We've got an integrator who equips wildfire crews, and they want a heavy-lift quadcopter drone they can fit out for each fire service's own site. It has to carry 45 kg of hose, pumps or supplies for at least an hour. There's petrol out there but nowhere to charge anything. Expect smoke, ash, rain and 40 °C days. They'd take about 25 a year. This is a premium product: being dependable counts for more than price, but 25 a year won't pay for big tooling.

They build their own payload frames, so give them four M8 fixings underneath and room for a load 500 mm tall while it stands on the ground. The load also needs up to 1.5 kW of DC power in flight. Take-off mass has to stay under 150 kg, where our permit stops. With the propellers off it must go into a trailer 1.8 m wide inside. It should have at least a quarter more lift than its full weight, for gusts, and take touchdowns at 0.5 m/s on rough ground. The pilot needs a steady camera view ahead and straight down.

Safety is what sells it. If one power unit quits at full load, it must stay up for a minute and a half so they can land. Leaking fuel mustn't collect in the body or reach the electrics. The ground crew need a stop that works even if the flight computer has hung, and a single broken wire mustn't trigger that stop in the air. Two people with hand tools should be able to swap a power unit in the field in half an hour.

## Design

**What has to be lifted**

A count piece by piece gives about 65 kg dry, and 65 + 45 + 15 kg of fuel is 125 kg. Each rotor then hovers at 125 × 9.81 / 4 = 307 N. I ask 450 N of each at full thrust, 1.47 times the weight.

A 36-inch propeller has 0.656 m² of disc. Its ideal hover power is 307^1.5 / √(2 × 1.2 × 0.656) = 4.3 kW, or about 5.5 kW at the shaft. A 30-inch one would need a fifth more. I take the 36 × 15 inch propeller: 13.1 N m at 4,010 rpm in hover, and 19.3 N m at 4,860 rpm at full thrust.

**Where the power comes from**

Batteries alone fail. Four times 5.5 kW for an hour is 22 kWh, which at 0.2 kWh/kg weighs 110 kg. With the payload that passes 150 kg before there is an aircraft. One engine driving a generator for four electric rotors needs about 27 kW after two conversions, and its failure takes all four rotors with it.

So each rotor gets its own engine and its own motor-generator. The engine gives the steady power. The motor adds or takes torque for control, which a throttle does too slowly, and it also starts the engine and charges the packs.

The engine is a bought 111 cc opposed two-stroke twin of 8 kW. Two spur stages of 33 to 25 teeth give 1.742:1 and bring the crank back in line under the rotor, so hover is 6,990 rpm and 7.5 N m at the crank. The engine can add up to 17 N m at the rotor, but at 4,860 rpm its 8 kW is only 15.7 N m. That leaves the motor about 3.6 N m at full thrust against its 8.9 N m continuous.

When an engine dies, an electromagnetic clutch lets it go. The motor then has to give the hover torque of 13.1 N m alone. It is rated at 12.8 N m for two minutes, and its heat grows with the square of the torque, so it lasts 120 × (12.8 / 13.1)² = 115 s at best, with 16 N m at peak for control. The other three motors generate for it and the packs make up the rest.

**The power module**

Everything hangs from one 10 mm plate of 7075, the carrier, on three rubber isolators in the arm's ring. The rotor shaft runs in two 6004 bearings in a tube that stands in it, so thrust never reaches the crankshaft. The gears run in an oil bath below. At a steady 17 N m the upper mesh sees 17 / 0.02475 = 690 N on a 10 mm face of module 1.5, about 135 MPa at the tooth root, under a third of the 430 MPa or so that case-hardened 16MnCr5 endures. I hob and lap the teeth instead of grinding them, and accept 0.3 mm of backlash. The input shaft's hexagon has 0.06 mm of room in the clutch hub, since with 0.03 mm it could bind.

A fan on the flywheel draws air past the motor and gear case and sends it down through the cylinder fins. The fan may reach about 100 °C, and ASA is good for about 85, so it is milled from aluminium, though that costs more. The shroud is printed in ASA, since 100 a year don't pay for a mould. Aluminium baffles stand between the hot cylinders and the shroud. A servo of 0.8 N m at peak, 0.4 in steady use, turns the throttle directly; a 19 mm butterfly needs a few hundredths of that.

**Arms, ring and legs**

The hubs stand 1,250 mm apart. At 1,150 the discs would sweep over the canopy's edge; at 1,250 they pass its bevelled corners by 50 mm in plan.

Each arm is a 70 × 120 × 1.5 mm box of 6061. Full thrust bends it with 450 N × 0.51 m = 230 N m at the body, 12 MPa in the plain section. A carbon box of the same size would save about 0.2 kg an arm, too little to pay for laminate tooling here. The ring at the arm's end is a thin investment casting in A356, bonded and screwed over the box. With 2.6 mm walls I estimate up to 150 MPa in it, more than the alloy yields at as cast, so it must be ordered in temper T6. T6 yields from about 165 MPa, and I want the peak under 165 / 1.5 = 110, so the walls are 3.6 mm: 150 × 2.6 / 3.6 = 108 MPa, for about 0.3 kg an arm. A margin of 2% on an estimate proves little, and fatigue from the engine's shaking isn't in it: the casting must be calculated in detail before release, and thickened where it falls short.

Two 3 mm plates of 7075 flank each arm and run down as the leg. The foot is an open loop of PA6 that springs about 7 mm at 0.5 m/s by estimate.

**A body that holds fuel and 74 volts**

The belly and its four leaning walls are folded from one 3 mm sheet of 5052, and angle strips tie the arms into its open corners. A screwed deck closes it against twist. Fuel lies below the deck and most of the electrics above it, and windows in the belly let spilt fuel and vapour fall out.

The tank is rotationally moulded and holds 21 litres. Each engine has its own pump in a corner of the tank, but the pickups lie near the middle of the floor, because corner pickups would draw air when the aircraft leans. On its foam pads the full tank can sink to about 2 mm above the screws in the belly. There four hard strips, 4 mm high, stop it, so that a landing can't press it onto them. The belly bends end in round reliefs of 8 mm radius, and the M8 hard points stand at 420 × 120 mm.

Two 37 V packs of 7 Ah in series make the 74 V bus. It runs through a 400 A fuse and a contactor to two copper bars 16 mm apart, then through a 125 A fuse to each arm. The payload socket has a 30 A fuse. Two converters, either of which can carry all 12 V loads, feed the hub board.

Two relays side by side hold the contactor, ignitions, pumps and motor enables. The button or a radio stop receiver drops both, without the flight controller; one broken lead to either drops only one relay, and nothing stops. The contactor's coil has two leads as well: with one, a break would drop the packs off the bus while the engines run on. The button is for still rotors. While they turn, the crew use the radio.

Each arm carries two 16 mm² leads, a 5 mm loom and a 6 mm fuel hose, gripped in rubber combs. The compass sits low in a rear leg, away from the power leads.

The camera hangs under the nose on a bought three-axis gimbal. Even 20 mm out of balance, its 0.25 kg asks 0.05 N m of the roll and tilt motors, which give 0.1. Pan gives 0.15, and in level flight weight puts no torque on its upright axis.

**Building and swapping**

All sheet edges are broken before painting or assembly. Hard points, strips and arms go on first, then tank, deck, electrics and nose. Modules are built on the bench and hung from below; canopy and propellers come last. To swap a module, take off the propeller, part two supply plugs, the loom connector and a dry-break fuel coupling, free the loom from its clip, and undo three M6 screws.

**Check against the brief**

- Payload 45 kg, with a quarter more lift than weight: met by calculation, 1.47 times. At 40 °C the thinner air leaves 450 × 1.13 / 1.2 = 424 N a rotor at the same speed, still 1.38 times. If the changes below bring it to 140 kg, 4 × 424 / (140 × 9.81) = 1.23 is left, a miss: the rotors must then turn faster or the changes weigh less, to be worked out with the second propellers.
- One hour: to be tested. About 14 kg of usable fuel at 11 kg/h (22 kW at 0.5 kg/kWh) gives some 76 minutes, or about 71 with 1.5 kW going to the load.
- Under 150 kg: 125 kg by estimate, and up to 140 with the changes below, to be weighed.
- Trailer 1.8 m: met, 1.56 m over the mufflers.
- Load 500 mm tall on four M8: met, 604 mm under the hard points.
- Payload power 1.5 kW: met, 74 V × 30 A = 2.2 kW.
- One power unit out for 90 seconds: missed if a rotor's motor, controller or gears fail, since four rotors leave none to spare. For a dead engine it is 115 s at best by the motor's rating, to be tested. Hover torque is already 2% over that rating, and the drag of the gears, which still turn, comes on top. With all four engines out, the packs last about a minute. Each arm needs a second propeller, motor and controller that can hold its corner alone, placed under the engine, and its leg must move out of that disc. All open changes together may add 15 kg at most: at 140 kg hover takes 22 × (140 / 125)^1.5 = 26 kW and the fuel lasts barely an hour with payload power, so the second propellers' drag must still be checked.
- Touchdown at 0.5 m/s: to be tested. On level ground it holds by estimate: the feet see 37 MPa, while moist PA6 yields from about 45, and where a 2 mm belly would see 167 MPa at its corners, with 5052 yielding from 160, the 3 mm sheet sees 167 × 2 / 3 = 111 MPa, for about 1.2 kg. A landing on two feet first, at up to 140 kg, must still be checked, also at 40 °C, where moist nylon yields sooner; the feet may need thicker loops.
- Camera: the range is met, 30° up to 90° down; a steady picture is to be tested.
- Fuel kept from the electrics: missed in part and untested. The deck keeps liquid off most of them, but the sealed key switch and the payload socket sit in the tail wall below it, its openings for leads and filler neck are not vapour-tight, and in each arm the fuel hose runs beside the power leads. A window in the front wall also lets vapour through to the radio in the nose. Switch and socket must move above the deck, its openings and that window be sealed, and each hose get a sleeve drained outside the arm. Leaks in the body can run out through the belly's windows, but the four cups standing in the tank's pillars could each keep some 35 ml, and need drain holes.
- Stop circuit: missed in part, since one broken wire can still trigger some of it. It works without the flight controller, and the relays and the coil's leads are doubled, but in each arm's loom, its pump's lead and the leads from its module's board, one broken wire can stop that engine or motor. All these wires must be doubled, with larger connectors.
- Swap in half an hour: to be tested.
- Smoke, ash, rain and 40 °C: missed in part and untested. The cooling air is unfiltered, so ash can enter the motor's 0.7 mm air gap; a screen for it has to be designed. Rain can fall through the canopy's four vent slots onto the deck, so they need hoods. The fan still lacks a guard: a finger can touch a small part of it. A guard over the part in reach must be worked out so that it leaves the cooling air free.
- Cost and 25 a year: not costed. Tank, canopy and ring casting each need a simple tool. Each shroud prints for about 29 hours.

A smaller point remains: the shroud has two thin slivers, still to be trimmed.

The model you see next has none of the changes that are still open. All of them hold up its release, and the second propellers will add to weight and price and shorten the flight.

design.py (build123d, millimetres) builds the pieces and their assembly, and ends with product, the parts list, where each made piece names the folder of its shop programs. Its other words: bodies: what moves as one, the first standing still; joins: how the copies of a body hold; joints: a tree, each at 0 in the pose drawn; loops: pins that close a linkage; couples: gears, screws, belts and cables; cables: drawn only; order: each copy with the way it comes from, and how far; show: about six seconds of the product at work; carries: the load of its use; yearly: how many are made in a year; spec: the ratings, loads, sizes and flows of such a product; drives: what moves each axis; tools: tool points with their payload; balances: it walks, flies, swims or balances. Part 1 of 5:

FILE: design.py
"""Parallel-hybrid heavy-lift quadcopter: a two-stroke twin and a motor-generator turn each of four propellers."""

import functools
import math

from build123d import *

# Body pieces have their origin on the centre line, level with the arms' top faces. Arm and leg pieces have the
# same origin with x along the arm; module pieces have it on the rotor's axis, with x outward.

# ---------------------------------------------------------------- layout
HUB_SPACING = 1250
REACH = HUB_SPACING / math.sqrt(2)
ARM_LEVEL = 770  # over the floor
HEADINGS = (-135, -45, 45, 135)  # front left, front right, rear right, rear left
HANDS = (1, -1, 1, -1)  # 1 turns anticlockwise from above
PARKED = (-3, 3, 3, -3)
SIDES = (0, 90, 180, 270)
CLEARANCE = {3: 3.4, 4: 4.5, 5: 5.5, 6: 6.6}
PITCH = {3: 0.5, 4: 0.7, 5: 0.8, 6: 1, 8: 1.25}
CLINCH = {3: (4.2, 6.3, 1.5), 4: (5.4, 7.9, 2), 5: (6.4, 8.7, 2)}  # shank, body and height of self-clinching nuts
RIVET_NUT = (5, 6.5)  # hole and set length, M3
INSERT_HOLE = {3: 4, 4: 5, 6: 7}
LEAD_IN = 0.5

# ---------------------------------------------------------------- centre frame
SHEET, SHEET_R = 2, 2
TUB_SHEET, TUB_R = 3, 3  # at 2 the belly's corners could yield on touchdown
TUB_HALF, TUB_LEAN = 292, 23  # outside of the walls at arm level; their lean
TUB_TOP, TUB_FLOOR, TUB_KNEE = -5, -152, -128
FLOOR_SIDE, TUB_FLANGE = 134, 24
RELIEF_R = 8  # round relief at the belly's eight corners, where two bends meet
FLAP_ANGLE, FLAP_LENGTH, FLAP_ROOT, FLAP_TIP = 27, 44, 60, 34
WALL_WINDOW = (200, 60, 72)  # width, height, middle down the wall
BELLY_WINDOWS = (100, 130, (100, 84))  # the middle one; place and size of the four round it
DECK_SCREW_LINE, DECK_SCREWS_AT = 271, (-190, 0, 190)
DECK_CORNER, DECK_TOP = 352, TUB_TOP + SHEET
TAB_WIDTH, TAB_LENGTH, TAB_HOLE = 28, 14, 7
TABS_AT = ((-129, -43, 43, 129), (-150, -85, 85, 150))  # nose and tail, flanks
LOOM_HOLE = (285, 76, 58, 20)  # place, length, width and corners of the deck's openings for each arm's leads
LEAD_HOLES_AT, LEAD_HOLE = [(125, 243), (-125, 243), (-125, -243)], (22, 17)  # to master switch, payload socket and nose; hole and grommet's bore
STRIP, STRIP_R, STRIP_TOP, STRIP_FOOT = 3, 3, -1, -125
STRIP_WIDTHS, STRIP_HOLE_LINES = (31, 33), (15, 18)  # on the leg plate, on the wall
STRIP_LEG_SCREWS, STRIP_WALL_SCREWS, PIN_LEVEL = (-12, -30, -94, -112), (-20, -66, -112), -61
LINTEL = [(200, 0), (190, 27), (156, 9)]  # across, down the wall
LINTEL_SCREW = (182, 18)
HARD_POINT_AT, HARD_POINT, HARD_POINT_PITCH = (210, 60), (20, 56, 14), 38
TANK_HALF, TANK_CORNER, TANK_WALL, TANK_R, TANK_DRAFT = 222, 262, 2.5, 16, 2
TANK_SEAT, TANK_PAD = (46, 28, 2, 3), (104, 8, 6)  # diameter, height, wall, floor; diameter, free and squeezed
RIM_PAD, RIM_PAD_AT = (25, 260), 192.5  # width and length; from the centre, under both flanks of the tank
TANK_STOP, TANK_STOP_AT = (16, 80, 4), (163, 90)  # width, length and height; from the centre, one in each quarter of the belly
TANK_TOP, TANK_FLOOR = TUB_TOP - TANK_PAD[2], TUB_FLOOR + TUB_SHEET + TANK_PAD[2]
FILLER_AT, FILLER_D, FILLER_TOP, FILLER_HOLE, FILLER_PAD = (0, 180), 40, 103, 46, 76
FILLER_PAD_R = 8
PUMP_D, PUMP_NECK, PUMP_LEVEL, PUMP_ENDS = 25, 21, -48, (-45, 30)  # one in each corner of the tank; inlet and outlet from its wall
STRAINER, STRAINER_AT = (14, 10, 16), 20  # diameter, height and height with its barb; from the centre, on the tank's floor
PICKUP_HOSE = [(160, 42, -75), (110, 42, -95), (STRAINER_AT, 0, -95)]  # from a pump round the pillar to its strainer
BAFFLES_AT, BAFFLE_D = [(x, y) for x in (-95, 95) for y in (-95, 95)], 50

# ---------------------------------------------------------------- covers
COVER = 2
CANOPY_HALF, CANOPY_SIDE, CANOPY_FOOT, CANOPY_TOP = 295, 238, 1, 142
CROWN = (105, 75)  # half width and half depth of the flat top
CAP_FOOT = 96
LID, LID_LEVEL, LID_LEAN = [(123, 56), (103, 71), (67, 103)], 127, 25
SEAM = 0.6
HATCH = (218, 156, 15)  # under the lid
CROWN_R = 20
PAINT_ROOM = 0.1  # under cap and lid
CAP_SCREWS_AT = ([(x, 111) for x in (-65, 0, 65)], [(y, 135) for y in (-56, 0, 56)])
LID_SCREWS_AT = [(-50, 90, 0), (50, 90, 0), (0, 117, 90), (0, 117, 270)]  # across, out, side: on its rear slope and flanks
PANEL, PANEL_T, PANEL_R = [(191, 23), (106, 159)], 1, 18  # across, up the front slope
PANEL_SCREWS_AT = [(0, 149), (85, 149), (125, 117), (153, 66), (129, 33), (43, 33)]
PANEL_WINDOW = [(135, 46), (78, 134)]
VENT, VENT_W = [(257, 252), (178, 158)], 5
BOSS_TOP, BOSS_RIDGE, BOSS_SHOULDER, BOSS_FOOT, BOSS_LEAN, BOSS_R = 82, 25, (60, 58), (283, 10), 15, 10
STROBE_LEVEL, STROBE_D, STROBE_STUD = 35, 50, 12
STOP_AT, STOP_D = (95, 190), 16  # on the rear slope
NOSE_WALL, NOSE_FACE, NOSE_TOP, NOSE_FLOOR, NOSE_BACK = 2.4, -312, -10, -181, -205
NOSE_FRONT = [(135, -55), (93, -172)]  # where the front face's edge turns
NOSE_ROOT = [(158, -25), (131, TUB_FLOOR)]  # where the cheeks meet the wall
NOSE_EAR, NOSE_EAR_R, NOSE_EAR_T = (165, 44), 9, 4  # across, down the wall
NOSE_SCREWS_AT = [(x, -214) for x in (-60, 60)]

# ---------------------------------------------------------------- arms and legs
BEAM_W, BEAM_H, BEAM_WALL, BEAM_R, BEAM_END = 70, 120, 1.5, 4, 626
ROOT_INSET = 8  # arm and leg plates reach so far past the wall
ROOT_BOLT, SLEEVE_D, SLEEVE_BOND, BOLT_HOLE = (432, -106), 14, 0.15, 6.2
ARM_HOLE, ARM_HOLE_D = (496, -58), 32
LAMP, LAMP_AT = (80, 8, 3), (485, -64)
END_SCREWS_AT = {1: [(589, -12), (614, -108), (528, -108)], -1: [(589, -12), (589, -28), (589, -88), (614, -108), (528, -108)]}
END_WALL, BOND = 3.6, 0.1  # the open flanks spring to the beam's width
RING_R, RING_LEAN, RING_TOP, RING_FOOT, WELL_R = 108, 17, 27, -21, 100
END_NECK = -262  # where the flanks leave the beam
END_SEAM = [(-312, 10), (-373, -97), (-356, -128)]
END_KEEL = [(-254, -136), (-210, -100), (-160, -70), (-100, -40), (-45, -24), (0, RING_FOOT)]
END_BACK, END_BACK_R = [(-205, END_WALL + BOND), (-82, 39), (-45, RING_TOP)], (200, 30, 60)
SCOOP_AT, SCOOP_RISE, SCOOP_R = (-200, 0, 7), 5, 135
MOUNTS_AT = [(73.5, 73.5), (73.5, -73.5), (-116, 0)]
MOUNT_D, MOUNT_H, SHELF, SHELF_R, BULGES = 25, 20, 6, 12, [(32, 36), (50, 44)]  # flat-faced, over the outer isolators: depth and width at top and foot
POWER_LEAD, LOOM, FUEL_HOSE, LAMP_LEAD = (16, -38, 7), (0, -20, 5), (0, PUMP_LEVEL, 6), (8, -14, 2)  # across, level and diameter in the beam
COMBS_AT, COMB, COMB_SLIT = (404, 620), (-8, -60, 5), 1.8  # top, foot and thickness
LEG_T, LEG_R = 3, 10
LEG_EDGE = [(411, 0), (726, -701), (714, -711), (632, -711), (302, -130)]
LEG_WINDOWS = [
    [(455, -163), (358, -163), (421, -269), (482, -217)],
    [(500, -248), (433, -296), (470, -360), (520, -362), (541, -337)],
    [(540, -388), (502, -378), (480, -399), (546, -501), (570, -504), (594, -474)],
    [(606, -500), (571, -529), (630, -641), (673, -646)],
]
LEG_TIE_HOLES = [(466, -156), (556, -522), (684, -655)]
SPACERS_AT, SPACER_D = [(491, -230), (416, -282), (550, -362), (474, -380), (608, -484)], 26
FOOT_BOLTS, FOOT_INSERT_DEPTH = [(704, -691), (650, -698)], 15
FOOT_WALL, FOOT_SLOT, FOOT_R = 9, 24, 9
FOOT_NECK = [(634, -730), (641, -684), (676, -698), (709, -677), (738, -730)]
FOOT_LOOP, FOOT_AT, FOOT_LEAN = (83, 33.5), (695, -736), 3  # half length and half height
FOOT_SLOTS, FOOT_EYE = {-1: (690, 92), 1: (733, 30)}, (22, 24)  # middle and length in sole and instep; diameter and depth in toe and heel
COMPASS, COMPASS_AT = (30, 18, 8), (652, -664)  # between the plates of a rear leg

# ---------------------------------------------------------------- rotor drive
CARRIER_TOP, CARRIER_FOOT, CARRIER_ARM = -16, -26, 16
MODULE, WHEEL_TEETH, PINION_TEETH, BACKLASH = 1.5, 33, 25, 0.15
CENTRES = MODULE * (WHEEL_TEETH + PINION_TEETH) / 2
STAGE = WHEEL_TEETH / PINION_TEETH  # two such stages: 1.742 to 1
FACE, WHEEL_HUB, WHEEL_BORE, GRIP, PULLER_PCD = 10, (26, 5), 15, 0.03, 33
MAIN_BEARING, SMALL_BEARING = (20, 27, 42, 12), (12, 17.1, 28, 8)  # 6004 and 6001: bore, inner ring, outside, width
INPUT_BEARING, PILOT_BEARING, OIL_SEAL = (17, 21.2, 30, 7), (9, 13.8, 24, 7), (17, 25, 4)  # 6903 and 609; bore, outside, width
SMALL_SEAT = (SMALL_BEARING[2] + 0.03, SMALL_BEARING[3])  # G7: the outer rings slide in
END_FLOAT = 0.15  # of rotor shaft and layshaft
LOWER_BEARING, UPPER_BEARING, TUBE_D, TUBE_FLANGE, TUBE_LIP = -23, 16, 50, 72, 37
ROTOR_WHEEL, LAY_WHEEL = -38, -56  # undersides
CASE_R, CASE_WALL, CASE_FLANGE, CASE_FLANGE_T, CASE_SCREW_R, CASE_BOSS = 31, 2.5, 41, 6, 35.5, 35
CASE_INSIDE, CASE_FLOOR, CASE_FOOT, PILOT_LEVEL = -58, -61, -70.5, -53
SUMP_AT, SUMP_STEP, DRAIN_BOSS = 81, 19, 14  # the case runs out in a nose, so much narrower, for filler and drain
CASE_SCREWS_AT = [(x, y) for x in (0, CENTRES) for y in (-CASE_SCREW_R, CASE_SCREW_R)] + [(SUMP_AT + CASE_SCREW_R - SUMP_STEP, 0)]
DOWELS_AT, DOWEL_D = [(-CASE_SCREW_R, 0), (75, 23)], 4
WHEEL_KEY = (5, 12, 3)  # DIN 6885 A: width, length, depth in the shaft
ROTOR_KEY_AT, LAY_KEY_AT, SHAFT_BORE = -29.5, -48.5, (12, 55)
STATOR_D, STATOR_STACK, SLOTS, STATOR_HUB, STATOR_PCD = 117, (-4, 24), 24, 6, 62
MAGNETS, MAGNET_T, CAN_D, CAN_BORE, CAN_FOOT = 28, 2.8, 129, 124, STATOR_STACK[0] - 2
CLUTCH_D, CLUTCH_FACE, CLUTCH_FLANGE, CLUTCH_COIL, CLUTCH_GAP = 96, -88, 2.5, (32, 44), 0.4  # the coil's radii, and the air round them
HUB_HEX, CLUTCH_HUB, SHIM, END_WASHER = 12, (-83, -72), (20, 14, 0.5), (16, 5.3, 1.5)  # across flats; from, to; outside, bore, thickness
CRANK_TAPER, CRANK_END = [(15, -106), (12.8, -95)], -88.5  # 1:5, diameter and level
CRANK_KEY, CRANK_KEY_AT = (3, 8, 1.8), (13.9, -100.5)  # DIN 6885 A: width, length, depth; the taper's diameter and level there
FLYWHEEL_RIM = (112, -100, -96)  # diameter, from, to
FAN_D, FAN_EYE, FAN_WEB, FAN_TOP, FAN_BLADE, FAN_BLADES, FAN_PCD = 132, 106, 4, -75, 2, 18, 104
COWL_HALF, COWL_TOP, PAN_T, COWL_T, COWL_R, PAN_WINDOW = 73, -73, 1, 0.5, 1, 48  # across the pan's walls; its floor is open beyond the window's edge
PAN_SCREW_PCD, ROOF_FLAP, ROOF_SCREWS_AT = 126, (56, 20), (16, -86)
BAFFLE_HALF, BAFFLE_FOOT, BAFFLE_SIDE, BAFFLE_LIP, BAFFLE_SCREWS_AT = 33, -187, (38, 31), (14, -113, -182), (19, -149)  # sides above and beside the exhaust
POSTS_AT, POST_D, POST_SPIGOT = [(x, y) for x in (-57, 57) for y in (-57, 57)], 14, (10, 2.5)
PLATE_TOP, ENGINE_TOP, ENGINE_PILOT, ENGINE_PCD = -103, -108, 36, 48
BORE, THROW, ROD = 45, 17.5, 58  # 111 cc
CYLINDER_LEVELS, ENGINE_FOOT, CASE_HALF, HEAD = {1: -140, -1: -158}, -186, 38, 110
CARB_LEVEL, CARB_FACE, THROTTLE_AT, SPINDLE_D = -145, 76, 56, 6
SERVO, SERVO_TOP, SERVO_PITCH, COUPLER = (35, 15, 30), -179, 43, (14, 16)
SERVO_MIDDLE = THROTTLE_AT + 9
SERVO_PLATE_SCREWS_AT = [(22, -18), (22, 18)]
IGNITION, IGNITION_SCREWS_AT = (24, 56, 46), (-123, -179)

# ---------------------------------------------------------------- outside of the module
BELL_D, BELL_RIM, BELL_TOP, BELL_FLAT, BELL_WEB, BELL_VENTS = 135, 31, 44, 102, 5, 6
HUB_PCD, HUB_FLANGE, HUB_CONE, HUB_NECK, CROSSBAR = 46, (54, 6), (34, 24), 3, (62, 25, 7)
PROP_SEAT, PROP_HUB, PROP_PILOT = 90, (35, 11), 10
CLAMP, CLAMP_NIP, CLAMP_EYE, CLAMP_SCREWS_AT = (60, 26, 17), 0.2, 6, [(x, y) for x in (-24, 24) for y in (-6.5, 6.5)]
BLADE = [(12, 33, 9, 0), (42, 37, 9, 12), (74, 64, 9, 25), (110, 81, 8.7, 25), (155, 83, 8, 21), (205, 77, 7, 17), (260, 68, 6, 13.5),
         (315, 58, 5, 11), (365, 49, 4, 9.5), (405, 42, 3.3, 8.5), (435, 35, 2.7, 7.5), (457, 20, 1.8, 7)]  # radius, chord, thickness, pitch
FOIL = [(0.5, -0.06), (0.3, -0.22), (0, -0.42), (-0.35, -0.38), (-0.5, 0), (-0.35, 0.42), (0, 0.48), (0.3, 0.28), (0.5, 0.06)]  # shares of chord and thickness
CONING = 12  # the tips' rise
SHROUD_WALL, BAND = 2.4, [(CARRIER_FOOT, 0, 118, 124, 144), (-39, 3.5, 126, 133, 157), (-66, 8.5, 121, 128, 148)]  # level, droop, inward, aside, outward
BAND_LEDGE, BAND_VENT = (0.4, 2.5), (56, 3.5, -43)  # share of the way down to the crease, and width; length, height and level of the slot in its nose
LOBES = {  # level: half of the plan
    -200: [(44, 118), (34, 128), (-42, 128), (-60, 114)],
    -140: [(44, 118), (33, 128), (-43, 128), (-61, 114)],
    -95: [(58, 112), (37, 125), (-45, 123), (-72, 100)],
    -50: [(108, 76), (44, 117), (-43, 116), (-90, 72)],
}
LOBE_FOOT = min(LOBES)
SHROUD_MOUTH, SHROUD_BACK, SHROUD_GAPS, INLET_CLEAR, SHROUD_LUG, SHROUD_SWAY = 118, 94, (66, 80, 44), -184, 4, 4.5
SHROUD_SCREWS_AT = [(90, 56), (90, -56), (-100, 21), (-100, -21)]
MUFFLER_AT, MUFFLER_SPAN, MUFFLER_LEAN, MUFFLER_D, MUFFLER_L, MUFFLER_WALL = (104, -182), 63, 30, 42.4, 96, 1.6
INLET, INLET_AT, INLET_FACE, INLET_PORT, INLET_PITCH = (46, 22, 18), -11, -32, (23, 18), 34
OUTLET_D, OUTLET_WALL, OUTLET_END, OUTLET_L = 25, 1.5, 58, 43
KEY_TUBE = (10, 1, 35.5)  # diameter, wall, length
FILTER_COVER, FILTER_FACE, FILTER_SCREWS_AT, FILTER_SCREW = (68, 94, 26), 133, [(12, 9), (-12, -9)], 70
BRACKET_FACE, BRACKET, BRACKET_LEVEL, BRACKET_WINDOW = -80, (228, 54), -177, (80, 46, 25)
BRACKET_SCREWS_AT = [(y, z) for y in (-107, 107) for z in (-17, 19)]
CONTROLLER, CONTROLLER_RISE, CONTROLLER_PITCH = (30, 54, 66), 3, 66
BOARD_T, STANDOFF, BOX_STANDOFF = 1.6, 8, 6
MODULE_BOARD, MODULE_BOARD_HOLES = (72, 43), [(x, y) for x in (-31.5, 31.5) for y in (-17, 17)]
BOX, BOX_ROOM, BOX_FLOOR, BOX_SCREWS_AT = (96, 54, 16), [(46.5, 15), (36, 23)], 1.5, [(x, y) for x in (-43, 43) for y in (-22, 22)]
MODULE_PLUGS = {"loom": (18, -1), "controller": (0, -1), "servo": (-18, -1), "engine": (0, 1)}  # across; lower or upper wall of the box
CONNECTOR, CONNECTOR_PITCH = (10, 13, 22), 1  # thread, diameter and length with its plug
HANGER, HANGER_HOLE, HANGER_SCREW = (16, 3, -163), (-130, 8), -157  # width, thickness, foot; level and diameter; level

# ---------------------------------------------------------------- electrics in the body
BATTERY, BATTERY_AT, CAGE_WALL, CAGE_FOOT = (72, 150, 70), 148, 2.4, 4
BATTERY_PAD = (3, 2)  # free and squeezed; one under each pack and one over it
CAGE_SCREWS_AT = [(x, y) for x in (-46, 46) for y in (-45, 45)]
BUS_RING, BUS_LUG, BUS_LUG_W, BUS_T, BUS_LEVELS = (60, 28), (50, 11), 15, 3, (14, 33)
BUS_FEED, BUS_FEED_W, BUS_FIXINGS, BUS_THREAD = (12, -58), 20, [(22, 8), (-22, -8)], (4, 9)
BUS_FEET, HOLDER_W, HOLDER_R = 70, 28, 4.2
LUG, MAIN_LUG = (12, 2, 9, 20, 5.3), (18, 3, 13, 30, 8.4)  # palm's width and thickness, barrel, reach and hole, for 16 and 35 mm2
TRAY, TRAY_POSTS_AT, TRAY_POST = (178, 124), [(x, y) for x in (-82, 82) for y in (-52, 52)], (12, 60)
TRAY_TOP = DECK_TOP + TRAY_POST[1] + SHEET
HUB_BOARD, HUB_BOARD_HOLES = (88, 124), [(x, y) for x in (-38, 38) for y in (-34, 34)]
CONTACTOR_AT, FUSE_AT, PAYLOAD_FUSE_AT, CONVERTERS_AT, ARM_FUSE_AT = (0, -160), (0, -225), (-85, 190), [(0, 108), (85, 190)], 195
UNIT_PITCH = {"Contactor": 70, "Fuse": 84, "Converter": 84, "Payload fuse": 60, "Arm fuse": 60}
SMALL_FUSE, STOP_RECEIVER = (40, 22, 20), (38, 44, 16)
FUSE, CONVERTER, FLIGHT_CONTROLLER, RECEIVER, RADIO = (64, 28, 26), (68, 48, 24), (38, 54, 26), (38, 48, 16), (90, 50, 18)
AVIONICS_AT, RADIO_LEVEL = (66, 25), -92
LOOM_PLUG, HUB_PLUGS = (30, 55), {
    "supply a": (-10, 32), "supply b": (10, 32), "stop a": (-36, -8), "stop b": (-36, -22), "stop receiver": (-36, 6), "flight controller": (36, -4),
    "second feed": (36, -22), "contactor": (0, -36), "contactor b": (8, -36), "nose": (0, -55), "right strobe": (36, 20), "left strobe": (-36, 20), "right pack": (10, 55), "left pack": (-10, 55),
}
SOCKET_AT, SOCKET_D = (125, 90), 22  # payload socket and master switch, either side on the tail wall

# ---------------------------------------------------------------- camera gimbal
GIMBAL_AT, GIMBAL_DROP, GIMBAL_PCD = (0, -270, NOSE_FLOOR), 124, 32
CAMERA, CAMERA_AT = (82, 36, 58), 22


# ================================================================ helpers
def sin(angle):
    return math.sin(math.radians(angle))


def cos(angle):
    return math.cos(math.radians(angle))


def tan(angle):
    return math.tan(math.radians(angle))


UP, DOWN, OUT, IN, LEFT, RIGHT = (0, 0, 1), (0, 0, -1), (1, 0, 0), (-1, 0, 0), (0, 1, 0), (0, -1, 0)
STANDING, HANGING = (Align.CENTER, Align.CENTER, Align.MIN), (Align.CENTER, Align.CENTER, Align.MAX)
FLIP = Rot(180, 0, 0)


def seat(point, way=UP):
    """Where a screw's head bears; z points out of the head."""
    return Location(Plane(point, z_dir=way))


def seats(points, level, way=UP):
    return [seat((x, y, level), way) for x, y in points]


def pattern(pcd, count, start=45):
    return [(pcd / 2 * cos(start + k * 360 / count), pcd / 2 * sin(start + k * 360 / count)) for k in range(count)]


def both_sides(half):
    """A symmetric outline from its half at positive x."""
    return [*half, *[(-x, y) for x, y in reversed(half) if x]]


def octagon(half, corner):
    side = corner * math.sqrt(2) - half
    return both_sides([(side, -half), (half, -side), (half, side), (side, half)])


def outline(points, plane=Plane.XY, radius=0):
    """A polygon on a plane, facing along its normal."""
    area = sum(a[0] * b[1] - b[0] * a[1] for a, b in zip(points, [*points[1:], points[0]]))
    with BuildSketch(plane) as sketch:
        Polygon(*(points if area > 0 else points[::-1]), align=None)
        if radius:
            fillet(sketch.vertices(), radius)
    return sketch.sketch


def turn(profile, mode=Mode.ADD):
    """Revolves (radius, z) points about z."""
    revolve(outline(profile, Plane.XZ), Axis.Z, mode=mode)


def rod(places, d, start, end, mode=Mode.ADD):
    """A cylinder along each place's z."""
    with Locations(*[place * Pos(0, 0, min(start, end)) for place in places]):
        Cylinder(d / 2, abs(end - start), align=STANDING, mode=mode)


def bore(places, d, depth, start=0):
    """A hole under each seat."""
    rod(places, d, -start, -start - depth, Mode.SUBTRACT)


def lead_in(places, d):
    """Chamfers the mouth of each bore."""
    with Locations(*places):
        Cone(d / 2, d / 2 + LEAD_IN, LEAD_IN, align=HANGING, mode=Mode.SUBTRACT)


def tapped(places, d, depth, start=0):
    """A blind thread, drilled two pitches deeper."""
    bore(places, d - PITCH[d], depth + 2 * PITCH[d], start)
    bore(places, d, depth, start)


def block(x, y, z, mode=Mode.ADD):
    with Locations((min(x), min(y), min(z))):
        Box(abs(x[1] - x[0]), abs(y[1] - y[0]), abs(z[1] - z[0]), align=Align.MIN, mode=mode)


HERE = [Location()]


def setback(angle, thickness=SHEET, radius=SHEET_R):
    return (radius + thickness) * tan(angle / 2)


def past_bend(line, angle, thickness=SHEET, radius=SHEET_R):
    """The flange's place after a bend that starts on the x axis of line and folds up, or down if the angle is negative."""
    centre = radius + thickness if angle > 0 else -radius
    return line * Pos(0, 0, centre) * Rot(angle, 0, 0) * Pos(0, 0, -centre)


def fold(line, span, angle, flange, thickness=SHEET, radius=SHEET_R):
    """Adds a bend and the flange beyond it."""
    edge = outline([(span[0], 0), (span[1], 0), (span[1], thickness), (span[0], thickness)], Plane(line * Rot(90, 0, 0)))
    hinge = Axis((0, 0, radius + thickness), OUT) if angle > 0 else Axis((0, 0, -radius), IN)
    revolve(edge, hinge.located(line), abs(angle))
    extrude(outline(flange, Plane(past_bend(line, angle, thickness, radius))), thickness)


def faceted(facets, inset=0):
    """The solid behind all of these (point, outward normal) planes."""
    with BuildPart() as solid:
        Box(900, 900, 900)
        for point, normal in facets:
            split(bisect_by=Plane(point, z_dir=normal).offset(-inset), keep=Keep.BOTTOM)
    return solid.part


def facet(a, b, c):
    return a, (Vector(b) - Vector(a)).cross(Vector(c) - Vector(a))


def mirrored(facets, x=1, y=1):
    return [(Vector(p.X * x, p.Y * y, p.Z), Vector(n.X * x, n.Y * y, n.Z)) for p, n in ((Vector(p), Vector(n)) for p, n in facets)]


# ================================================================ centre frame
def wall_half(z):
    return TUB_HALF + z * tan(TUB_LEAN)


def on_wall(across, down, side=180, proud=0):
    """A place on the outside of a wall, measured down from arm level; side 180 is the nose."""
    return Rot(0, 0, side) * Pos(0, TUB_HALF, 0) * Rot(-90 - TUB_LEAN, 0, 0) * Pos(across, down, proud)


CHEEK = BEAM_W / 2 + LEG_T
ROOT_SLOPE = tan(TUB_LEAN) * math.sqrt(2)
ROOT_ANGLE = math.degrees(math.atan(ROOT_SLOPE))


def root_line(z):
    """How far out a leg plate meets the wall."""
    return wall_half(z) * math.sqrt(2) - CHEEK


STRIP_ANGLE = math.degrees(math.acos(cos(TUB_LEAN) / math.sqrt(2)))
STRIP_BACK = setback(STRIP_ANGLE, STRIP, STRIP_R)
STRIP_BASE = Location(Plane((root_line(0), CHEEK, 0), x_dir=(-ROOT_SLOPE, 0, -1), z_dir=LEFT)) * Pos(0, -STRIP_BACK, 0)
STRIP_WING = past_bend(STRIP_BASE, STRIP_ANGLE, STRIP, STRIP_R)


def at_level(plane, y, z):
    """The point of a strip's leg that lies y from the bend, at this level."""
    start, along = (plane * Pos(0, y, 0)).position, Plane(plane).x_dir
    return (z - start.Z) / along.Z, y


def across_arm(places):
    """The same seats on the arm's other side."""
    return [seat((p.origin.X, -p.origin.Y, p.origin.Z), (p.z_dir.X, -p.z_dir.Y, p.z_dir.Z)) for p in map(Plane, places)]


STRIP_LEG_SEATS = [STRIP_BASE * Pos(*at_level(STRIP_BASE, STRIP_BACK - STRIP_HOLE_LINES[0], z), STRIP) for z in STRIP_LEG_SCREWS]
STRIP_WALL_SEATS = [STRIP_WING * Pos(*at_level(STRIP_WING, STRIP_HOLE_LINES[1] - STRIP_BACK, z), STRIP) for z in STRIP_WALL_SCREWS]
PIN_SEAT = STRIP_BASE * Pos(*at_level(STRIP_BASE, STRIP_BACK - STRIP_HOLE_LINES[0], PIN_LEVEL), STRIP)
WALL_SEATS = [Rot(0, 0, a) * s for a in HEADINGS for s in STRIP_WALL_SEATS + across_arm(STRIP_WALL_SEATS)]
DECK_SEATS = [Rot(0, 0, a) * seat((x, DECK_SCREW_LINE, DECK_TOP)) for a in SIDES for x in DECK_SCREWS_AT]
LINTEL_SEATS = [on_wall(s * LINTEL_SCREW[0], LINTEL_SCREW[1], proud=SHEET) for s in (-1, 1)]
NOSE_EAR_SEATS = [on_wall(s * NOSE_EAR[0], NOSE_EAR[1], proud=NOSE_EAR_T) for s in (-1, 1)]
NOSE_FOOT_SEATS = seats(NOSE_SCREWS_AT, TUB_FLOOR - NOSE_EAR_T, DOWN)
HARD_POINTS = [Pos(x * HARD_POINT_AT[0], y * HARD_POINT_AT[1], TUB_FLOOR) for x in (-1, 1) for y in (-1, 1)]
HARD_POINT_SEATS = [seat((0, y * HARD_POINT_PITCH / 2, -5), DOWN) for y in (-1, 1)]
FLOOR_SEATS = [place * s for place in HARD_POINTS for s in HARD_POINT_SEATS]
SOCKET_SEAT, SWITCH_SEAT = (on_wall(s * SOCKET_AT[0], SOCKET_AT[1], side=0) for s in (-1, 1))
TANK_SEATS = seats(BAFFLES_AT, TUB_FLOOR + TUB_SHEET) + seats(BAFFLES_AT, TUB_TOP, DOWN)
PUMP_SEAT = seat((TANK_CORNER - (PUMP_LEVEL - (TANK_TOP + TANK_FLOOR) / 2) * tan(TANK_DRAFT), 0, PUMP_LEVEL), (cos(TANK_DRAFT), 0, sin(TANK_DRAFT)))
PUMP_SEATS = [Rot(0, 0, a) * PUMP_SEAT for a in HEADINGS]


def make_tub():
    """Belly and four leaning walls, folded from one sheet; the arms enter at its open corners."""
    rise, over = 90 - TUB_LEAN, 90 + TUB_LEAN
    metal = TUB_SHEET, TUB_R
    floor = wall_half(TUB_FLOOR) - setback(rise, *metal)
    corner, bevel = (floor + FLOOR_SIDE) / math.sqrt(2), (floor - FLOOR_SIDE) / math.sqrt(2)
    height = (TUB_TOP - TUB_FLOOR) / cos(TUB_LEAN) - setback(rise, *metal) - setback(over, *metal)
    knee = (TUB_KNEE - TUB_FLOOR) / cos(TUB_LEAN) - setback(rise, *metal)
    gap = (CHEEK + TUB_SHEET) * math.sqrt(2)
    top = wall_half(TUB_TOP) - setback(over, *metal) - gap
    wall = both_sides([(FLOOR_SIDE - 2, 0), (wall_half(TUB_KNEE) - gap, knee), (wall_half(TUB_TOP) - gap - 6, height - 4), (top, height)])
    with BuildPart() as tub:
        extrude(outline(octagon(floor, corner), Plane.XY.offset(TUB_FLOOR)), TUB_SHEET)
        for side in SIDES:
            line = Rot(0, 0, side) * Pos(0, floor, TUB_FLOOR)
            fold(line, (RELIEF_R - FLOOR_SIDE, FLOOR_SIDE - RELIEF_R), rise, wall, *metal)
            fold(past_bend(line, rise, *metal) * Pos(0, height, 0), (-top, top), over, both_sides([(top, 0), (top - TUB_FLANGE, TUB_FLANGE)]), *metal)
            flap = Rot(0, 0, side + 45) * Pos(0, corner, TUB_FLOOR)
            fold(flap, (RELIEF_R - bevel, bevel - RELIEF_R), FLAP_ANGLE, both_sides([(FLAP_ROOT, 0), (FLAP_TIP, FLAP_LENGTH)]), *metal)
            edges = (line, FLOOR_SIDE), (past_bend(line, rise, *metal), FLOOR_SIDE), (past_bend(flap, FLAP_ANGLE, *metal), bevel)
            bore([edge * Pos(s * half, 0, TUB_SHEET) for edge, half in edges for s in (-1, 1)], 2 * RELIEF_R, TUB_SHEET)
        with BuildSketch(Plane(on_wall(0, WALL_WINDOW[2]))):  # leads to the nose pass here
            RectangleRounded(*WALL_WINDOW[:2], 20)
        extrude(amount=-TUB_SHEET, mode=Mode.SUBTRACT)
        with BuildSketch(Plane.XY.offset(TUB_FLOOR)):  # spilt fuel and its vapour fall out here
            RectangleRounded(BELLY_WINDOWS[0], BELLY_WINDOWS[0], 30)
            with PolarLocations(BELLY_WINDOWS[1], 4):
                RectangleRounded(*BELLY_WINDOWS[2], 20)
        extrude(amount=TUB_SHEET, mode=Mode.SUBTRACT)
        bore(TANK_SEATS[:4], CLINCH[4][0], TUB_SHEET)
        bore(WALL_SEATS, CLINCH[4][0], TUB_SHEET, STRIP)
        bore(DECK_SEATS, CLINCH[4][0], TUB_SHEET, SHEET)
        bore(NOSE_EAR_SEATS + NOSE_FOOT_SEATS, CLINCH[4][0], TUB_SHEET, NOSE_EAR_T)
        bore(FLOOR_SEATS, CLINCH[5][0], TUB_SHEET, 5)
        bore(LINTEL_SEATS, RIVET_NUT[0], TUB_SHEET, SHEET)
        bore([SOCKET_SEAT, SWITCH_SEAT], SOCKET_D + 0.2, TUB_SHEET)
    return tub.part


def make_strip():
    """Corner angle: ties a leg plate, and with it the arm, to the wall."""
    span = (at_level(STRIP_WING, 0, STRIP_TOP)[0], at_level(STRIP_BASE, 0, STRIP_FOOT)[0])
    cheek, wing = STRIP_BACK - STRIP_WIDTHS[0], STRIP_WIDTHS[1] - STRIP_BACK
    with BuildPart() as strip:
        extrude(outline([(span[0], 0), (span[1], 0), *[at_level(STRIP_BASE, cheek, z) for z in (STRIP_FOOT, STRIP_TOP)]], Plane(STRIP_BASE)), STRIP)
        fold(STRIP_BASE, span, STRIP_ANGLE, [(span[0], 0), (span[1], 0), *[at_level(STRIP_WING, wing, z) for z in (STRIP_FOOT, STRIP_TOP)]], STRIP, STRIP_R)
        bore(STRIP_LEG_SEATS + STRIP_WALL_SEATS, CLEARANCE[4], STRIP)
        bore([PIN_SEAT], CLEARANCE[6], STRIP)
    return strip.part


def make_strip_mirrored():
    with BuildPart() as strip:
        add(make_strip())
        mirror(about=Plane.XZ, mode=Mode.REPLACE)
    return strip.part


def make_lintel():
    with BuildPart() as lintel:
        extrude(outline(both_sides(LINTEL), radius=2), SHEET)
        bore(seats([(s * LINTEL_SCREW[0], LINTEL_SCREW[1]) for s in (-1, 1)], SHEET), CLEARANCE[3], SHEET)
    return lintel.part


SLOPES = [math.degrees(math.atan2(CANOPY_TOP - CANOPY_FOOT, CANOPY_HALF - crown)) for crown in CROWN[::-1]]  # nose and tail, flanks


def tab_line(side):
    """Where the deck's tabs start to fold back, so that they lie against the inside of the canopy."""
    slope, outer = SLOPES[side % 180 // 90], SHEET + SHEET_R
    return CANOPY_HALF - (outer + COVER + (TUB_TOP + outer - CANOPY_FOOT) * cos(slope)) / sin(slope)


CANOPY_SEATS = [
    past_bend(Rot(0, 0, a) * Pos(0, tab_line(a), TUB_TOP), 180 - SLOPES[a % 180 // 90]) * Pos(x, TAB_HOLE, -COVER) * FLIP
    for a in SIDES for x in TABS_AT[a % 180 // 90]
]
BATTERIES = [Rot(0, 0, a) * Pos(BATTERY_AT, 0, DECK_TOP) for a in (0, 180)]
CAGE_SEATS = [place * s for place in BATTERIES for s in seats(CAGE_SCREWS_AT, CAGE_FOOT)]
UNITS = {
    **{name: [Pos(x, y, DECK_TOP) for x, y in spots] for name, spots in (("Contactor", [CONTACTOR_AT]), ("Fuse", [FUSE_AT]), ("Converter", CONVERTERS_AT), ("Payload fuse", [PAYLOAD_FUSE_AT]))},
    "Arm fuse": [Rot(0, 0, a) * Pos(ARM_FUSE_AT, 0, DECK_TOP) for a in HEADINGS],
}
UNIT_SEATS = [place * Pos(s * UNIT_PITCH[name] / 2, 0, 4) for name, places in UNITS.items() for place in places for s in (-1, 1)]
BUS_FOOT_SEATS = seats([(-BUS_FEET, 0), (BUS_FEET, 0)], DECK_TOP + 4)


def make_deck():
    """Closes the frame against twist, carries the electrics and walls them off from the fuel below"""
    with BuildPart() as deck:
        with BuildSketch(Plane.XY.offset(TUB_TOP)):
            add(outline(octagon(CANOPY_HALF, DECK_CORNER)))
            Rectangle(2 * tab_line(90), 2 * tab_line(0), mode=Mode.INTERSECT)
            with PolarLocations(LOOM_HOLE[0], 4, 45):
                RectangleRounded(*LOOM_HOLE[1:], mode=Mode.SUBTRACT)
            with Locations(FILLER_AT):
                Circle(FILLER_D / 2 + 4, mode=Mode.SUBTRACT)
            with Locations(*LEAD_HOLES_AT):
                Circle(LEAD_HOLE[0] / 2, mode=Mode.SUBTRACT)
        extrude(amount=SHEET)
        for side in SIDES:
            for x in TABS_AT[side % 180 // 90]:
                half = TAB_WIDTH / 2
                tab = both_sides([(half, 0), (half, TAB_LENGTH - 3), (half - 3, TAB_LENGTH)])
                fold(Rot(0, 0, side) * Pos(x, tab_line(side), TUB_TOP), (-half, half), 180 - SLOPES[side % 180 // 90], tab)
        bore(CANOPY_SEATS, RIVET_NUT[0], SHEET, COVER)
        bore(DECK_SEATS, CLEARANCE[4], SHEET)
        bore(CAGE_SEATS + UNIT_SEATS + BUS_FOOT_SEATS, CLINCH[4][0], SHEET, 4)
        bore(TANK_SEATS[4:], CLINCH[4][0], SHEET)
        bore(seats(TRAY_POSTS_AT, DECK_TOP), CLEARANCE[4], SHEET)
    return deck.part


def make_hard_point():
    """Takes an M8 payload bolt"""
    width, length, height = HARD_POINT
    with BuildPart() as point:
        with BuildSketch():
            SlotOverall(length, width, rotation=90)
        extrude(amount=-5)
        rod(HERE, width, 0, -height)
        bore(HARD_POINT_SEATS, CLEARANCE[5], 5)
        bore(HERE, 8, height)
    return point.part


def tank_body(inset=0):
    """The tank's outside, or its room; four through-pillars brake the fuel and tie the broad faces together."""
    middle, half = (TANK_TOP + TANK_FLOOR) / 2, (TANK_TOP - TANK_FLOOR) / 2 - inset
    lean = half * tan(TANK_DRAFT)
    with BuildPart() as body:
        plans = [outline(octagon(TANK_HALF - inset - abs(k) * lean, TANK_CORNER - inset - abs(k) * lean), Plane.XY.offset(middle + k * half), 50 - inset - abs(k) * lean) for k in (-1, 0, 1)]
        loft(plans, ruled=True)
        for x, y in BAFFLES_AT:
            r = BAFFLE_D / 2 + inset
            pillar = [(0, middle - half), (r + lean, middle - half), (r, middle), (r + lean, middle + half), (0, middle + half)]
            revolve(outline(pillar, Plane.XZ.offset(-y).shift_origin((x, y, 0))), Axis((x, y, 0), UP), mode=Mode.SUBTRACT)
        levels = body.edges().group_by(Axis.Z)
        fillet(levels[0] + levels[-1], TANK_R - inset)
        with Locations((*FILLER_AT, TANK_TOP - 8)):
            Cone(FILLER_D / 2 + 2 - inset, FILLER_D / 2 - inset, FILLER_TOP + 8 - TANK_TOP + 8 - inset, align=STANDING)
    return body.part


def make_tank():
    """Holds 21 litres of 30:1 mix"""
    with BuildPart() as tank:
        add(tank_body())
        add(tank_body(TANK_WALL), mode=Mode.SUBTRACT)
        split(bisect_by=Plane.XY.offset(FILLER_TOP), keep=Keep.BOTTOM)
        bore(PUMP_SEATS, PUMP_D, 2 * TANK_WALL, -1)
    return tank.part


def make_tank_seat():
    """Stands in one of the tank's pillars with 3.5 of play a side, for the moulding's scatter and swell"""
    d, height, wall, floor = TANK_SEAT
    with BuildPart() as cup:
        turn([(0, 0), (d / 2, 0), (d / 2, height - 2), (d / 2 - wall / 2, height), (d / 2 - wall, height), (d / 2 - wall, floor), (0, floor)])
        bore([seat((0, 0, floor))], CLEARANCE[4], floor)
    return cup.part


def make_tank_pad():
    """The tank lies between eight of these, which take up its height"""
    with BuildPart() as pad:
        rod(HERE, TANK_PAD[0], 0, TANK_PAD[1])
        rod(HERE, TANK_SEAT[0], 0, TANK_PAD[1], Mode.SUBTRACT)
    return pad.part


def make_rim_pad():
    """Carries the tank's flank and keeps its floor off the screws in the belly"""
    with BuildPart() as pad:
        with BuildSketch():
            RectangleRounded(*RIM_PAD, 5)
        extrude(amount=TANK_PAD[1])
    return pad.part


def make_tank_stop():
    """A hard strip on the belly, higher than the screws there: a landing can't press the tank onto them"""
    width, length, height = TANK_STOP
    with BuildPart() as stop:
        with BuildSketch():
            RectangleRounded(width, length, 5)
        extrude(amount=height)
    return stop.part


# ================================================================ covers
def four_ways(facets):
    return [f for x in (1, -1) for y in (1, -1) for f in mirrored(facets, x, y)]


def roof(inset=0):
    """The canopy's facets, drawn on below its foot."""
    front = ((0, CANOPY_HALF, CANOPY_FOOT), (0, sin(SLOPES[0]), cos(SLOPES[0])))
    flank = ((CANOPY_HALF, 0, CANOPY_FOOT), (sin(SLOPES[1]), 0, cos(SLOPES[1])))
    corner = facet((CANOPY_HALF, CANOPY_SIDE, CANOPY_FOOT), (CANOPY_SIDE, CANOPY_HALF, CANOPY_FOOT), (CROWN[0] - 6, CROWN[1] - 6, CANOPY_TOP))
    ends = [((0, 0, CANOPY_TOP), UP), ((0, 0, -20), DOWN)]
    return faceted([front, flank, *mirrored([front, flank], -1, -1), *four_ways([corner]), *ends], inset)


def strobe_boss(side, inset=0):
    end = ((BOSS_FOOT[0], 0, BOSS_FOOT[1]), (cos(BOSS_LEAN), 0, sin(BOSS_LEAN)))
    shoulder = facet((0, BOSS_RIDGE, BOSS_TOP), (1, BOSS_RIDGE, BOSS_TOP), (0, *BOSS_SHOULDER))
    cheek = ((0, *BOSS_SHOULDER), (0, cos(BOSS_LEAN), sin(BOSS_LEAN)))
    bevel = ((BOSS_FOOT[0], BOSS_SHOULDER[0] - 12, BOSS_FOOT[1]), (1, 1, 0.4))
    edges = [shoulder, cheek, bevel]
    with BuildPart() as boss:
        add(faceted(mirrored([end, *edges, *mirrored(edges, y=-1), ((0, 0, BOSS_TOP), UP), ((0, 0, -10), DOWN), ((100, 0, 0), IN)], side), BOSS_R))
        offset(amount=BOSS_R - inset)
    return boss.part


def crown(inset=0):
    """The canopy under cap and lid, with its ridges rounded"""
    with BuildPart() as top:
        add(roof(COVER + CROWN_R))
        offset(amount=CROWN_R - inset)
    return top.part


def filler_pad(inset=0):
    """A level pad round the filler: spilt fuel runs off outside"""
    top = FILLER_PAD / 2 - inset * tan(45 - BOSS_LEAN / 2)
    with BuildPart() as pad:
        with Locations((*FILLER_AT, CAP_FOOT - inset)):
            Cone(top + 60 * tan(BOSS_LEAN), top, 60, align=HANGING)
        fillet(pad.edges().filter_by(GeomType.CIRCLE).sort_by(Axis.Z)[-1], FILLER_PAD_R - inset)
    return pad.part


def on_slope(across, out, side=180, proud=0):
    """A place on the canopy's outside, so far out from the centre line; side 180 is the front."""
    slope = SLOPES[side % 180 // 90]
    return Rot(0, 0, side) * Pos(across, out, CANOPY_FOOT + (CANOPY_HALF - out) * tan(slope)) * Rot(-slope, 0, 0) * Pos(0, 0, proud)


PANEL_PLACE = on_slope(0, CANOPY_HALF) * Rot(0, 0, 180)
PANEL_HOLES = both_sides(PANEL_SCREWS_AT)
PANEL_SEATS = [PANEL_PLACE * s for s in seats(PANEL_HOLES, PANEL_T)]
CAP_SEATS = [on_slope(*at, side) for side in SIDES for at in CAP_SCREWS_AT[side % 180 // 90]]
LID_SEATS = [on_slope(*at) for at in LID_SCREWS_AT]
STOP_SEAT = on_slope(*STOP_AT, 0)
STROBE_SEATS = [Rot(0, 0, a) * seat((BOSS_FOOT[0] - (STROBE_LEVEL - BOSS_FOOT[1]) * tan(BOSS_LEAN), 0, STROBE_LEVEL), (cos(BOSS_LEAN), 0, sin(BOSS_LEAN))) for a in (0, 180)]
VENTS = [[(sx * x, sy * y) for x, y in VENT] for sx in (1, -1) for sy in (1, -1)]


def canopy_body(inset=0):
    """Steps in by one wall under cap and lid, so that they lie flush."""
    with BuildPart() as body:
        add(roof(inset))
        split(bisect_by=Plane.XY.offset(CAP_FOOT - inset), keep=Keep.BOTTOM)
        add([crown(inset), strobe_boss(1, inset), strobe_boss(-1, inset)])
        add(filler_pad(inset))
    return body.part


def canopy_cuts():
    """What the router takes out, seen from above."""
    with BuildSketch() as cuts:
        RectangleRounded(*HATCH)
        add(outline(both_sides([(x, s * cos(SLOPES[0]) - CANOPY_HALF) for x, s in PANEL_WINDOW]), radius=12))
        with Locations(FILLER_AT):
            Circle(FILLER_HOLE / 2)
        for a, b in VENTS:
            SlotCenterPoint(((a[0] + b[0]) / 2, (a[1] + b[1]) / 2), b, VENT_W)
    return cuts.sketch


def make_canopy():
    with BuildPart() as canopy:
        add(canopy_body())
        add(canopy_body(COVER), mode=Mode.SUBTRACT)
        split(bisect_by=Plane.XY.offset(CANOPY_FOOT))
        extrude(canopy_cuts(), CANOPY_TOP, dir=UP, mode=Mode.SUBTRACT)
        bore(CANOPY_SEATS + PANEL_SEATS + CAP_SEATS + LID_SEATS, CLEARANCE[3], 3 * COVER)
        bore(STROBE_SEATS, STROBE_STUD, 2 * COVER)
        bore([STOP_SEAT], STOP_D, 2 * COVER)
    return canopy.part


def lid_plug(grow=0):
    """The lid's edge leans outward, nearly square to the slopes."""
    plans = []
    for rise in (-20, 20):
        quarter = [(x + grow + rise * tan(LID_LEAN), y + grow + rise * tan(LID_LEAN)) for x, y in LID]
        plans.append(outline(both_sides([*[(x, -y) for x, y in reversed(quarter)], *quarter]), Plane.XY.offset(LID_LEVEL + rise), 10))
    with BuildPart() as plug:
        loft(plans, ruled=True)
    return plug.part

def make_cap():
    with BuildPart() as cap:
        add(roof())
        add(roof(COVER - PAINT_ROOM), mode=Mode.SUBTRACT)
        split(bisect_by=Plane.XY.offset(CAP_FOOT + SEAM))
        extrude(section(roof(), Plane.XY.offset(CAP_FOOT + 2 * SEAM), mode=Mode.PRIVATE), CANOPY_TOP, both=True, mode=Mode.INTERSECT)
        add(lid_plug(SEAM), mode=Mode.SUBTRACT)
        bore(CAP_SEATS, CLEARANCE[3], COVER)
    return cap.part


def make_lid():
    with BuildPart() as lid:
        add(roof())
        add(roof(COVER - PAINT_ROOM), mode=Mode.SUBTRACT)
        add(lid_plug(), mode=Mode.INTERSECT)
        bore(LID_SEATS, CLEARANCE[3], COVER)
    return lid.part


def make_panel():
    with BuildPart() as panel:
        extrude(outline(both_sides(PANEL), radius=PANEL_R), PANEL_T)
        bore(seats(PANEL_HOLES, PANEL_T), CLEARANCE[3], PANEL_T)
    return panel.part


def nose_body(inset=0):
    upper, lower = [(x, NOSE_FACE, z) for x, z in NOSE_FRONT]
    high, low = [(x, -wall_half(z), z) for x, z in NOSE_ROOT]
    chin = (NOSE_FRONT[1][0] + 3, NOSE_FACE + 8, NOSE_FLOOR)
    cheeks = [facet(upper, high, (upper[0], NOSE_FACE, NOSE_TOP)), facet(upper, lower, high), facet(high, chin, low), facet(low, chin, (low[0], 0, low[2]))]
    ends = [(upper, RIGHT), ((0, 0, NOSE_TOP), UP), (chin, DOWN), facet(lower, (0, *lower[1:]), chin), ((0, -wall_half(TUB_FLOOR) + 3, 0), LEFT)]
    return faceted([*cheeks, *mirrored(cheeks, -1), *ends], inset)


GIMBAL_SEATS = [Pos(GIMBAL_AT) * s for s in seats(pattern(GIMBAL_PCD, 4), 2 * NOSE_WALL)]


def make_nose():
    """Houses the radio and carries the gimbal; open toward the front wall."""
    tub_side = [(-TUB_HALF, 0), (-wall_half(TUB_FLOOR), TUB_FLOOR), (0, TUB_FLOOR), (0, 0)]
    with BuildPart() as nose:
        add(nose_body())
        for s in (-1, 1):
            with BuildSketch(Plane(on_wall(s * NOSE_EAR[0], NOSE_EAR[1]))):
                SlotCenterPoint((-s * 8, 0), (0, 0), 2 * NOSE_EAR_R)
            extrude(amount=NOSE_EAR_T)
        with BuildSketch(Plane.XY.offset(TUB_FLOOR)):  # tongue under the belly
            with Locations((0, NOSE_BACK - 12)):
                RectangleRounded(2 * NOSE_SCREWS_AT[1][0] + 24, 24, 5)
        extrude(amount=-NOSE_EAR_T)
        add(nose_body(NOSE_WALL), mode=Mode.SUBTRACT)
        extrude(outline(tub_side, Plane.YZ), TUB_HALF, both=True, mode=Mode.SUBTRACT)
        block((-NOSE_ROOT[0][0] + 8, NOSE_ROOT[0][0] - 8), (-wall_half(NOSE_TOP) - 0.2, 0), (NOSE_TOP - 2 * NOSE_WALL, 0), Mode.SUBTRACT)  # blunt edge
        rod([Pos(GIMBAL_AT)], GIMBAL_PCD + 16, 1, 2 * NOSE_WALL)
        bore(GIMBAL_SEATS, CLEARANCE[3], 2 * NOSE_WALL)
        rod([Pos(GIMBAL_AT)], 10, 0, 2 * NOSE_WALL, Mode.SUBTRACT)
        bore(NOSE_EAR_SEATS + NOSE_FOOT_SEATS, CLEARANCE[4], NOSE_EAR_T)
    return nose.part


# ================================================================ arms and legs
def flank_seats(points, half, sides=(1, -1)):
    return [seat((x, side * half, z), (0, side, 0)) for side in sides for x, z in points]


ROOT_BOLTS = [ROOT_BOLT, (PIN_SEAT.position.X, PIN_LEVEL)]
END_HALF = BEAM_W / 2 + BOND + END_WALL
END_SEATS = [s for side, points in END_SCREWS_AT.items() for s in flank_seats(points, END_HALF, [side])]
STRIP_SEATS = STRIP_LEG_SEATS + across_arm(STRIP_LEG_SEATS)
LAMP_SEAT = Pos(LAMP_AT[0], BEAM_W / 2, LAMP_AT[1]) * Rot(-90, 0, 0)


def make_beam():
    with BuildPart() as beam:
        with BuildSketch(Plane.YZ.offset(BEAM_END)):
            with Locations((0, -BEAM_H / 2)):
                RectangleRounded(BEAM_W, BEAM_H, BEAM_R)
                RectangleRounded(BEAM_W - 2 * BEAM_WALL, BEAM_H - 2 * BEAM_WALL, BEAM_R - BEAM_WALL, mode=Mode.SUBTRACT)
        extrude(amount=-BEAM_END)
        split(bisect_by=Plane((root_line(0) - ROOT_INSET, 0, 0), z_dir=(1, 0, -ROOT_SLOPE)))
        bore(flank_seats(ROOT_BOLTS, BEAM_W / 2), BOLT_HOLE, BEAM_WALL)
        bore(flank_seats([ARM_HOLE], BEAM_W / 2, [-1]), ARM_HOLE_D, BEAM_WALL)
        bore(END_SEATS + STRIP_SEATS, CLINCH[4][0], END_HALF / 2)
        bore([LAMP_SEAT], 5, BEAM_WALL)  # the lamp's lead
    return beam.part


def end_plan(z, inset):
    """The arm end seen from above at one level: a ring that runs out into the beam's width."""
    r, neck, back = RING_R + (RING_TOP - z) * tan(RING_LEAN) - inset, END_HALF - inset, END_SEAM[1][0] - 20
    parting = 113 + (RING_TOP - z) / 16
    x, y = r * cos(parting), r * sin(parting)
    with BuildSketch(Plane.XY.offset(z)) as plan:
        with BuildLine():
            ThreePointArc((x, -y), (r, 0), (x, y))
            for s in (1, -1):
                Bezier((x, s * y), (x - 95 * sin(parting), s * (y + 95 * cos(parting))), (END_NECK + 50, s * neck), (END_NECK, s * neck))
            Polyline((END_NECK, neck), (back - inset, neck), (back - inset, -neck), (END_NECK, -neck))
        make_face()
    return plan.sketch


def bulge_plan(x, y, z, inset):
    share = (RING_TOP - z) / (RING_TOP - RING_FOOT)
    depth, width = (top + share * (foot - top) - 2 * inset for top, foot in zip(*BULGES))
    with BuildSketch(Plane.XY.offset(z)) as plan, Locations((x, y)):
        RectangleRounded(depth, width, 6 - inset, rotation=math.degrees(math.atan2(y, x)))
    return plan.sketch


def side_view(points, radii):
    """A prism across the arm; radii round the corners at these x."""
    with BuildPart() as prism:
        with BuildSketch(Plane.XZ) as side:
            add(outline(points))
            for x, radius in radii.items():
                fillet([v for v in side.vertices() if abs(v.X - x) < 1e-6], radius)
        extrude(amount=200, both=True)
    return prism.part


def end_body(inset=0):
    """The arm end's outside, or its room. Its back rises to two crests with a scoop between."""
    low, high = END_KEEL[0][1] - 6 - inset, END_BACK[1][1] + 6 + inset
    back = [(x, z - inset) for x, z in [(-450, END_BACK[0][1]), *END_BACK, (200, RING_TOP)]]
    with BuildPart() as body:
        loft([end_plan(low, inset), end_plan(high, inset)], ruled=True)
        for x, y in MOUNTS_AT[:2]:
            loft([bulge_plan(x, y, z, inset) for z in (RING_FOOT - 10, RING_TOP + 10)], ruled=True)
        add(side_view([*back, (200, -200), (-450, -200)], {x: r for (x, z), r in zip(END_BACK, END_BACK_R)}), mode=Mode.INTERSECT)
        rod([Pos(*SCOOP_AT) * Rot(0, 90 - SCOOP_RISE, 0) * Pos(-SCOOP_R, 0, 0)], 2 * (SCOOP_R + inset), -20, 200, Mode.SUBTRACT)
    return body.part
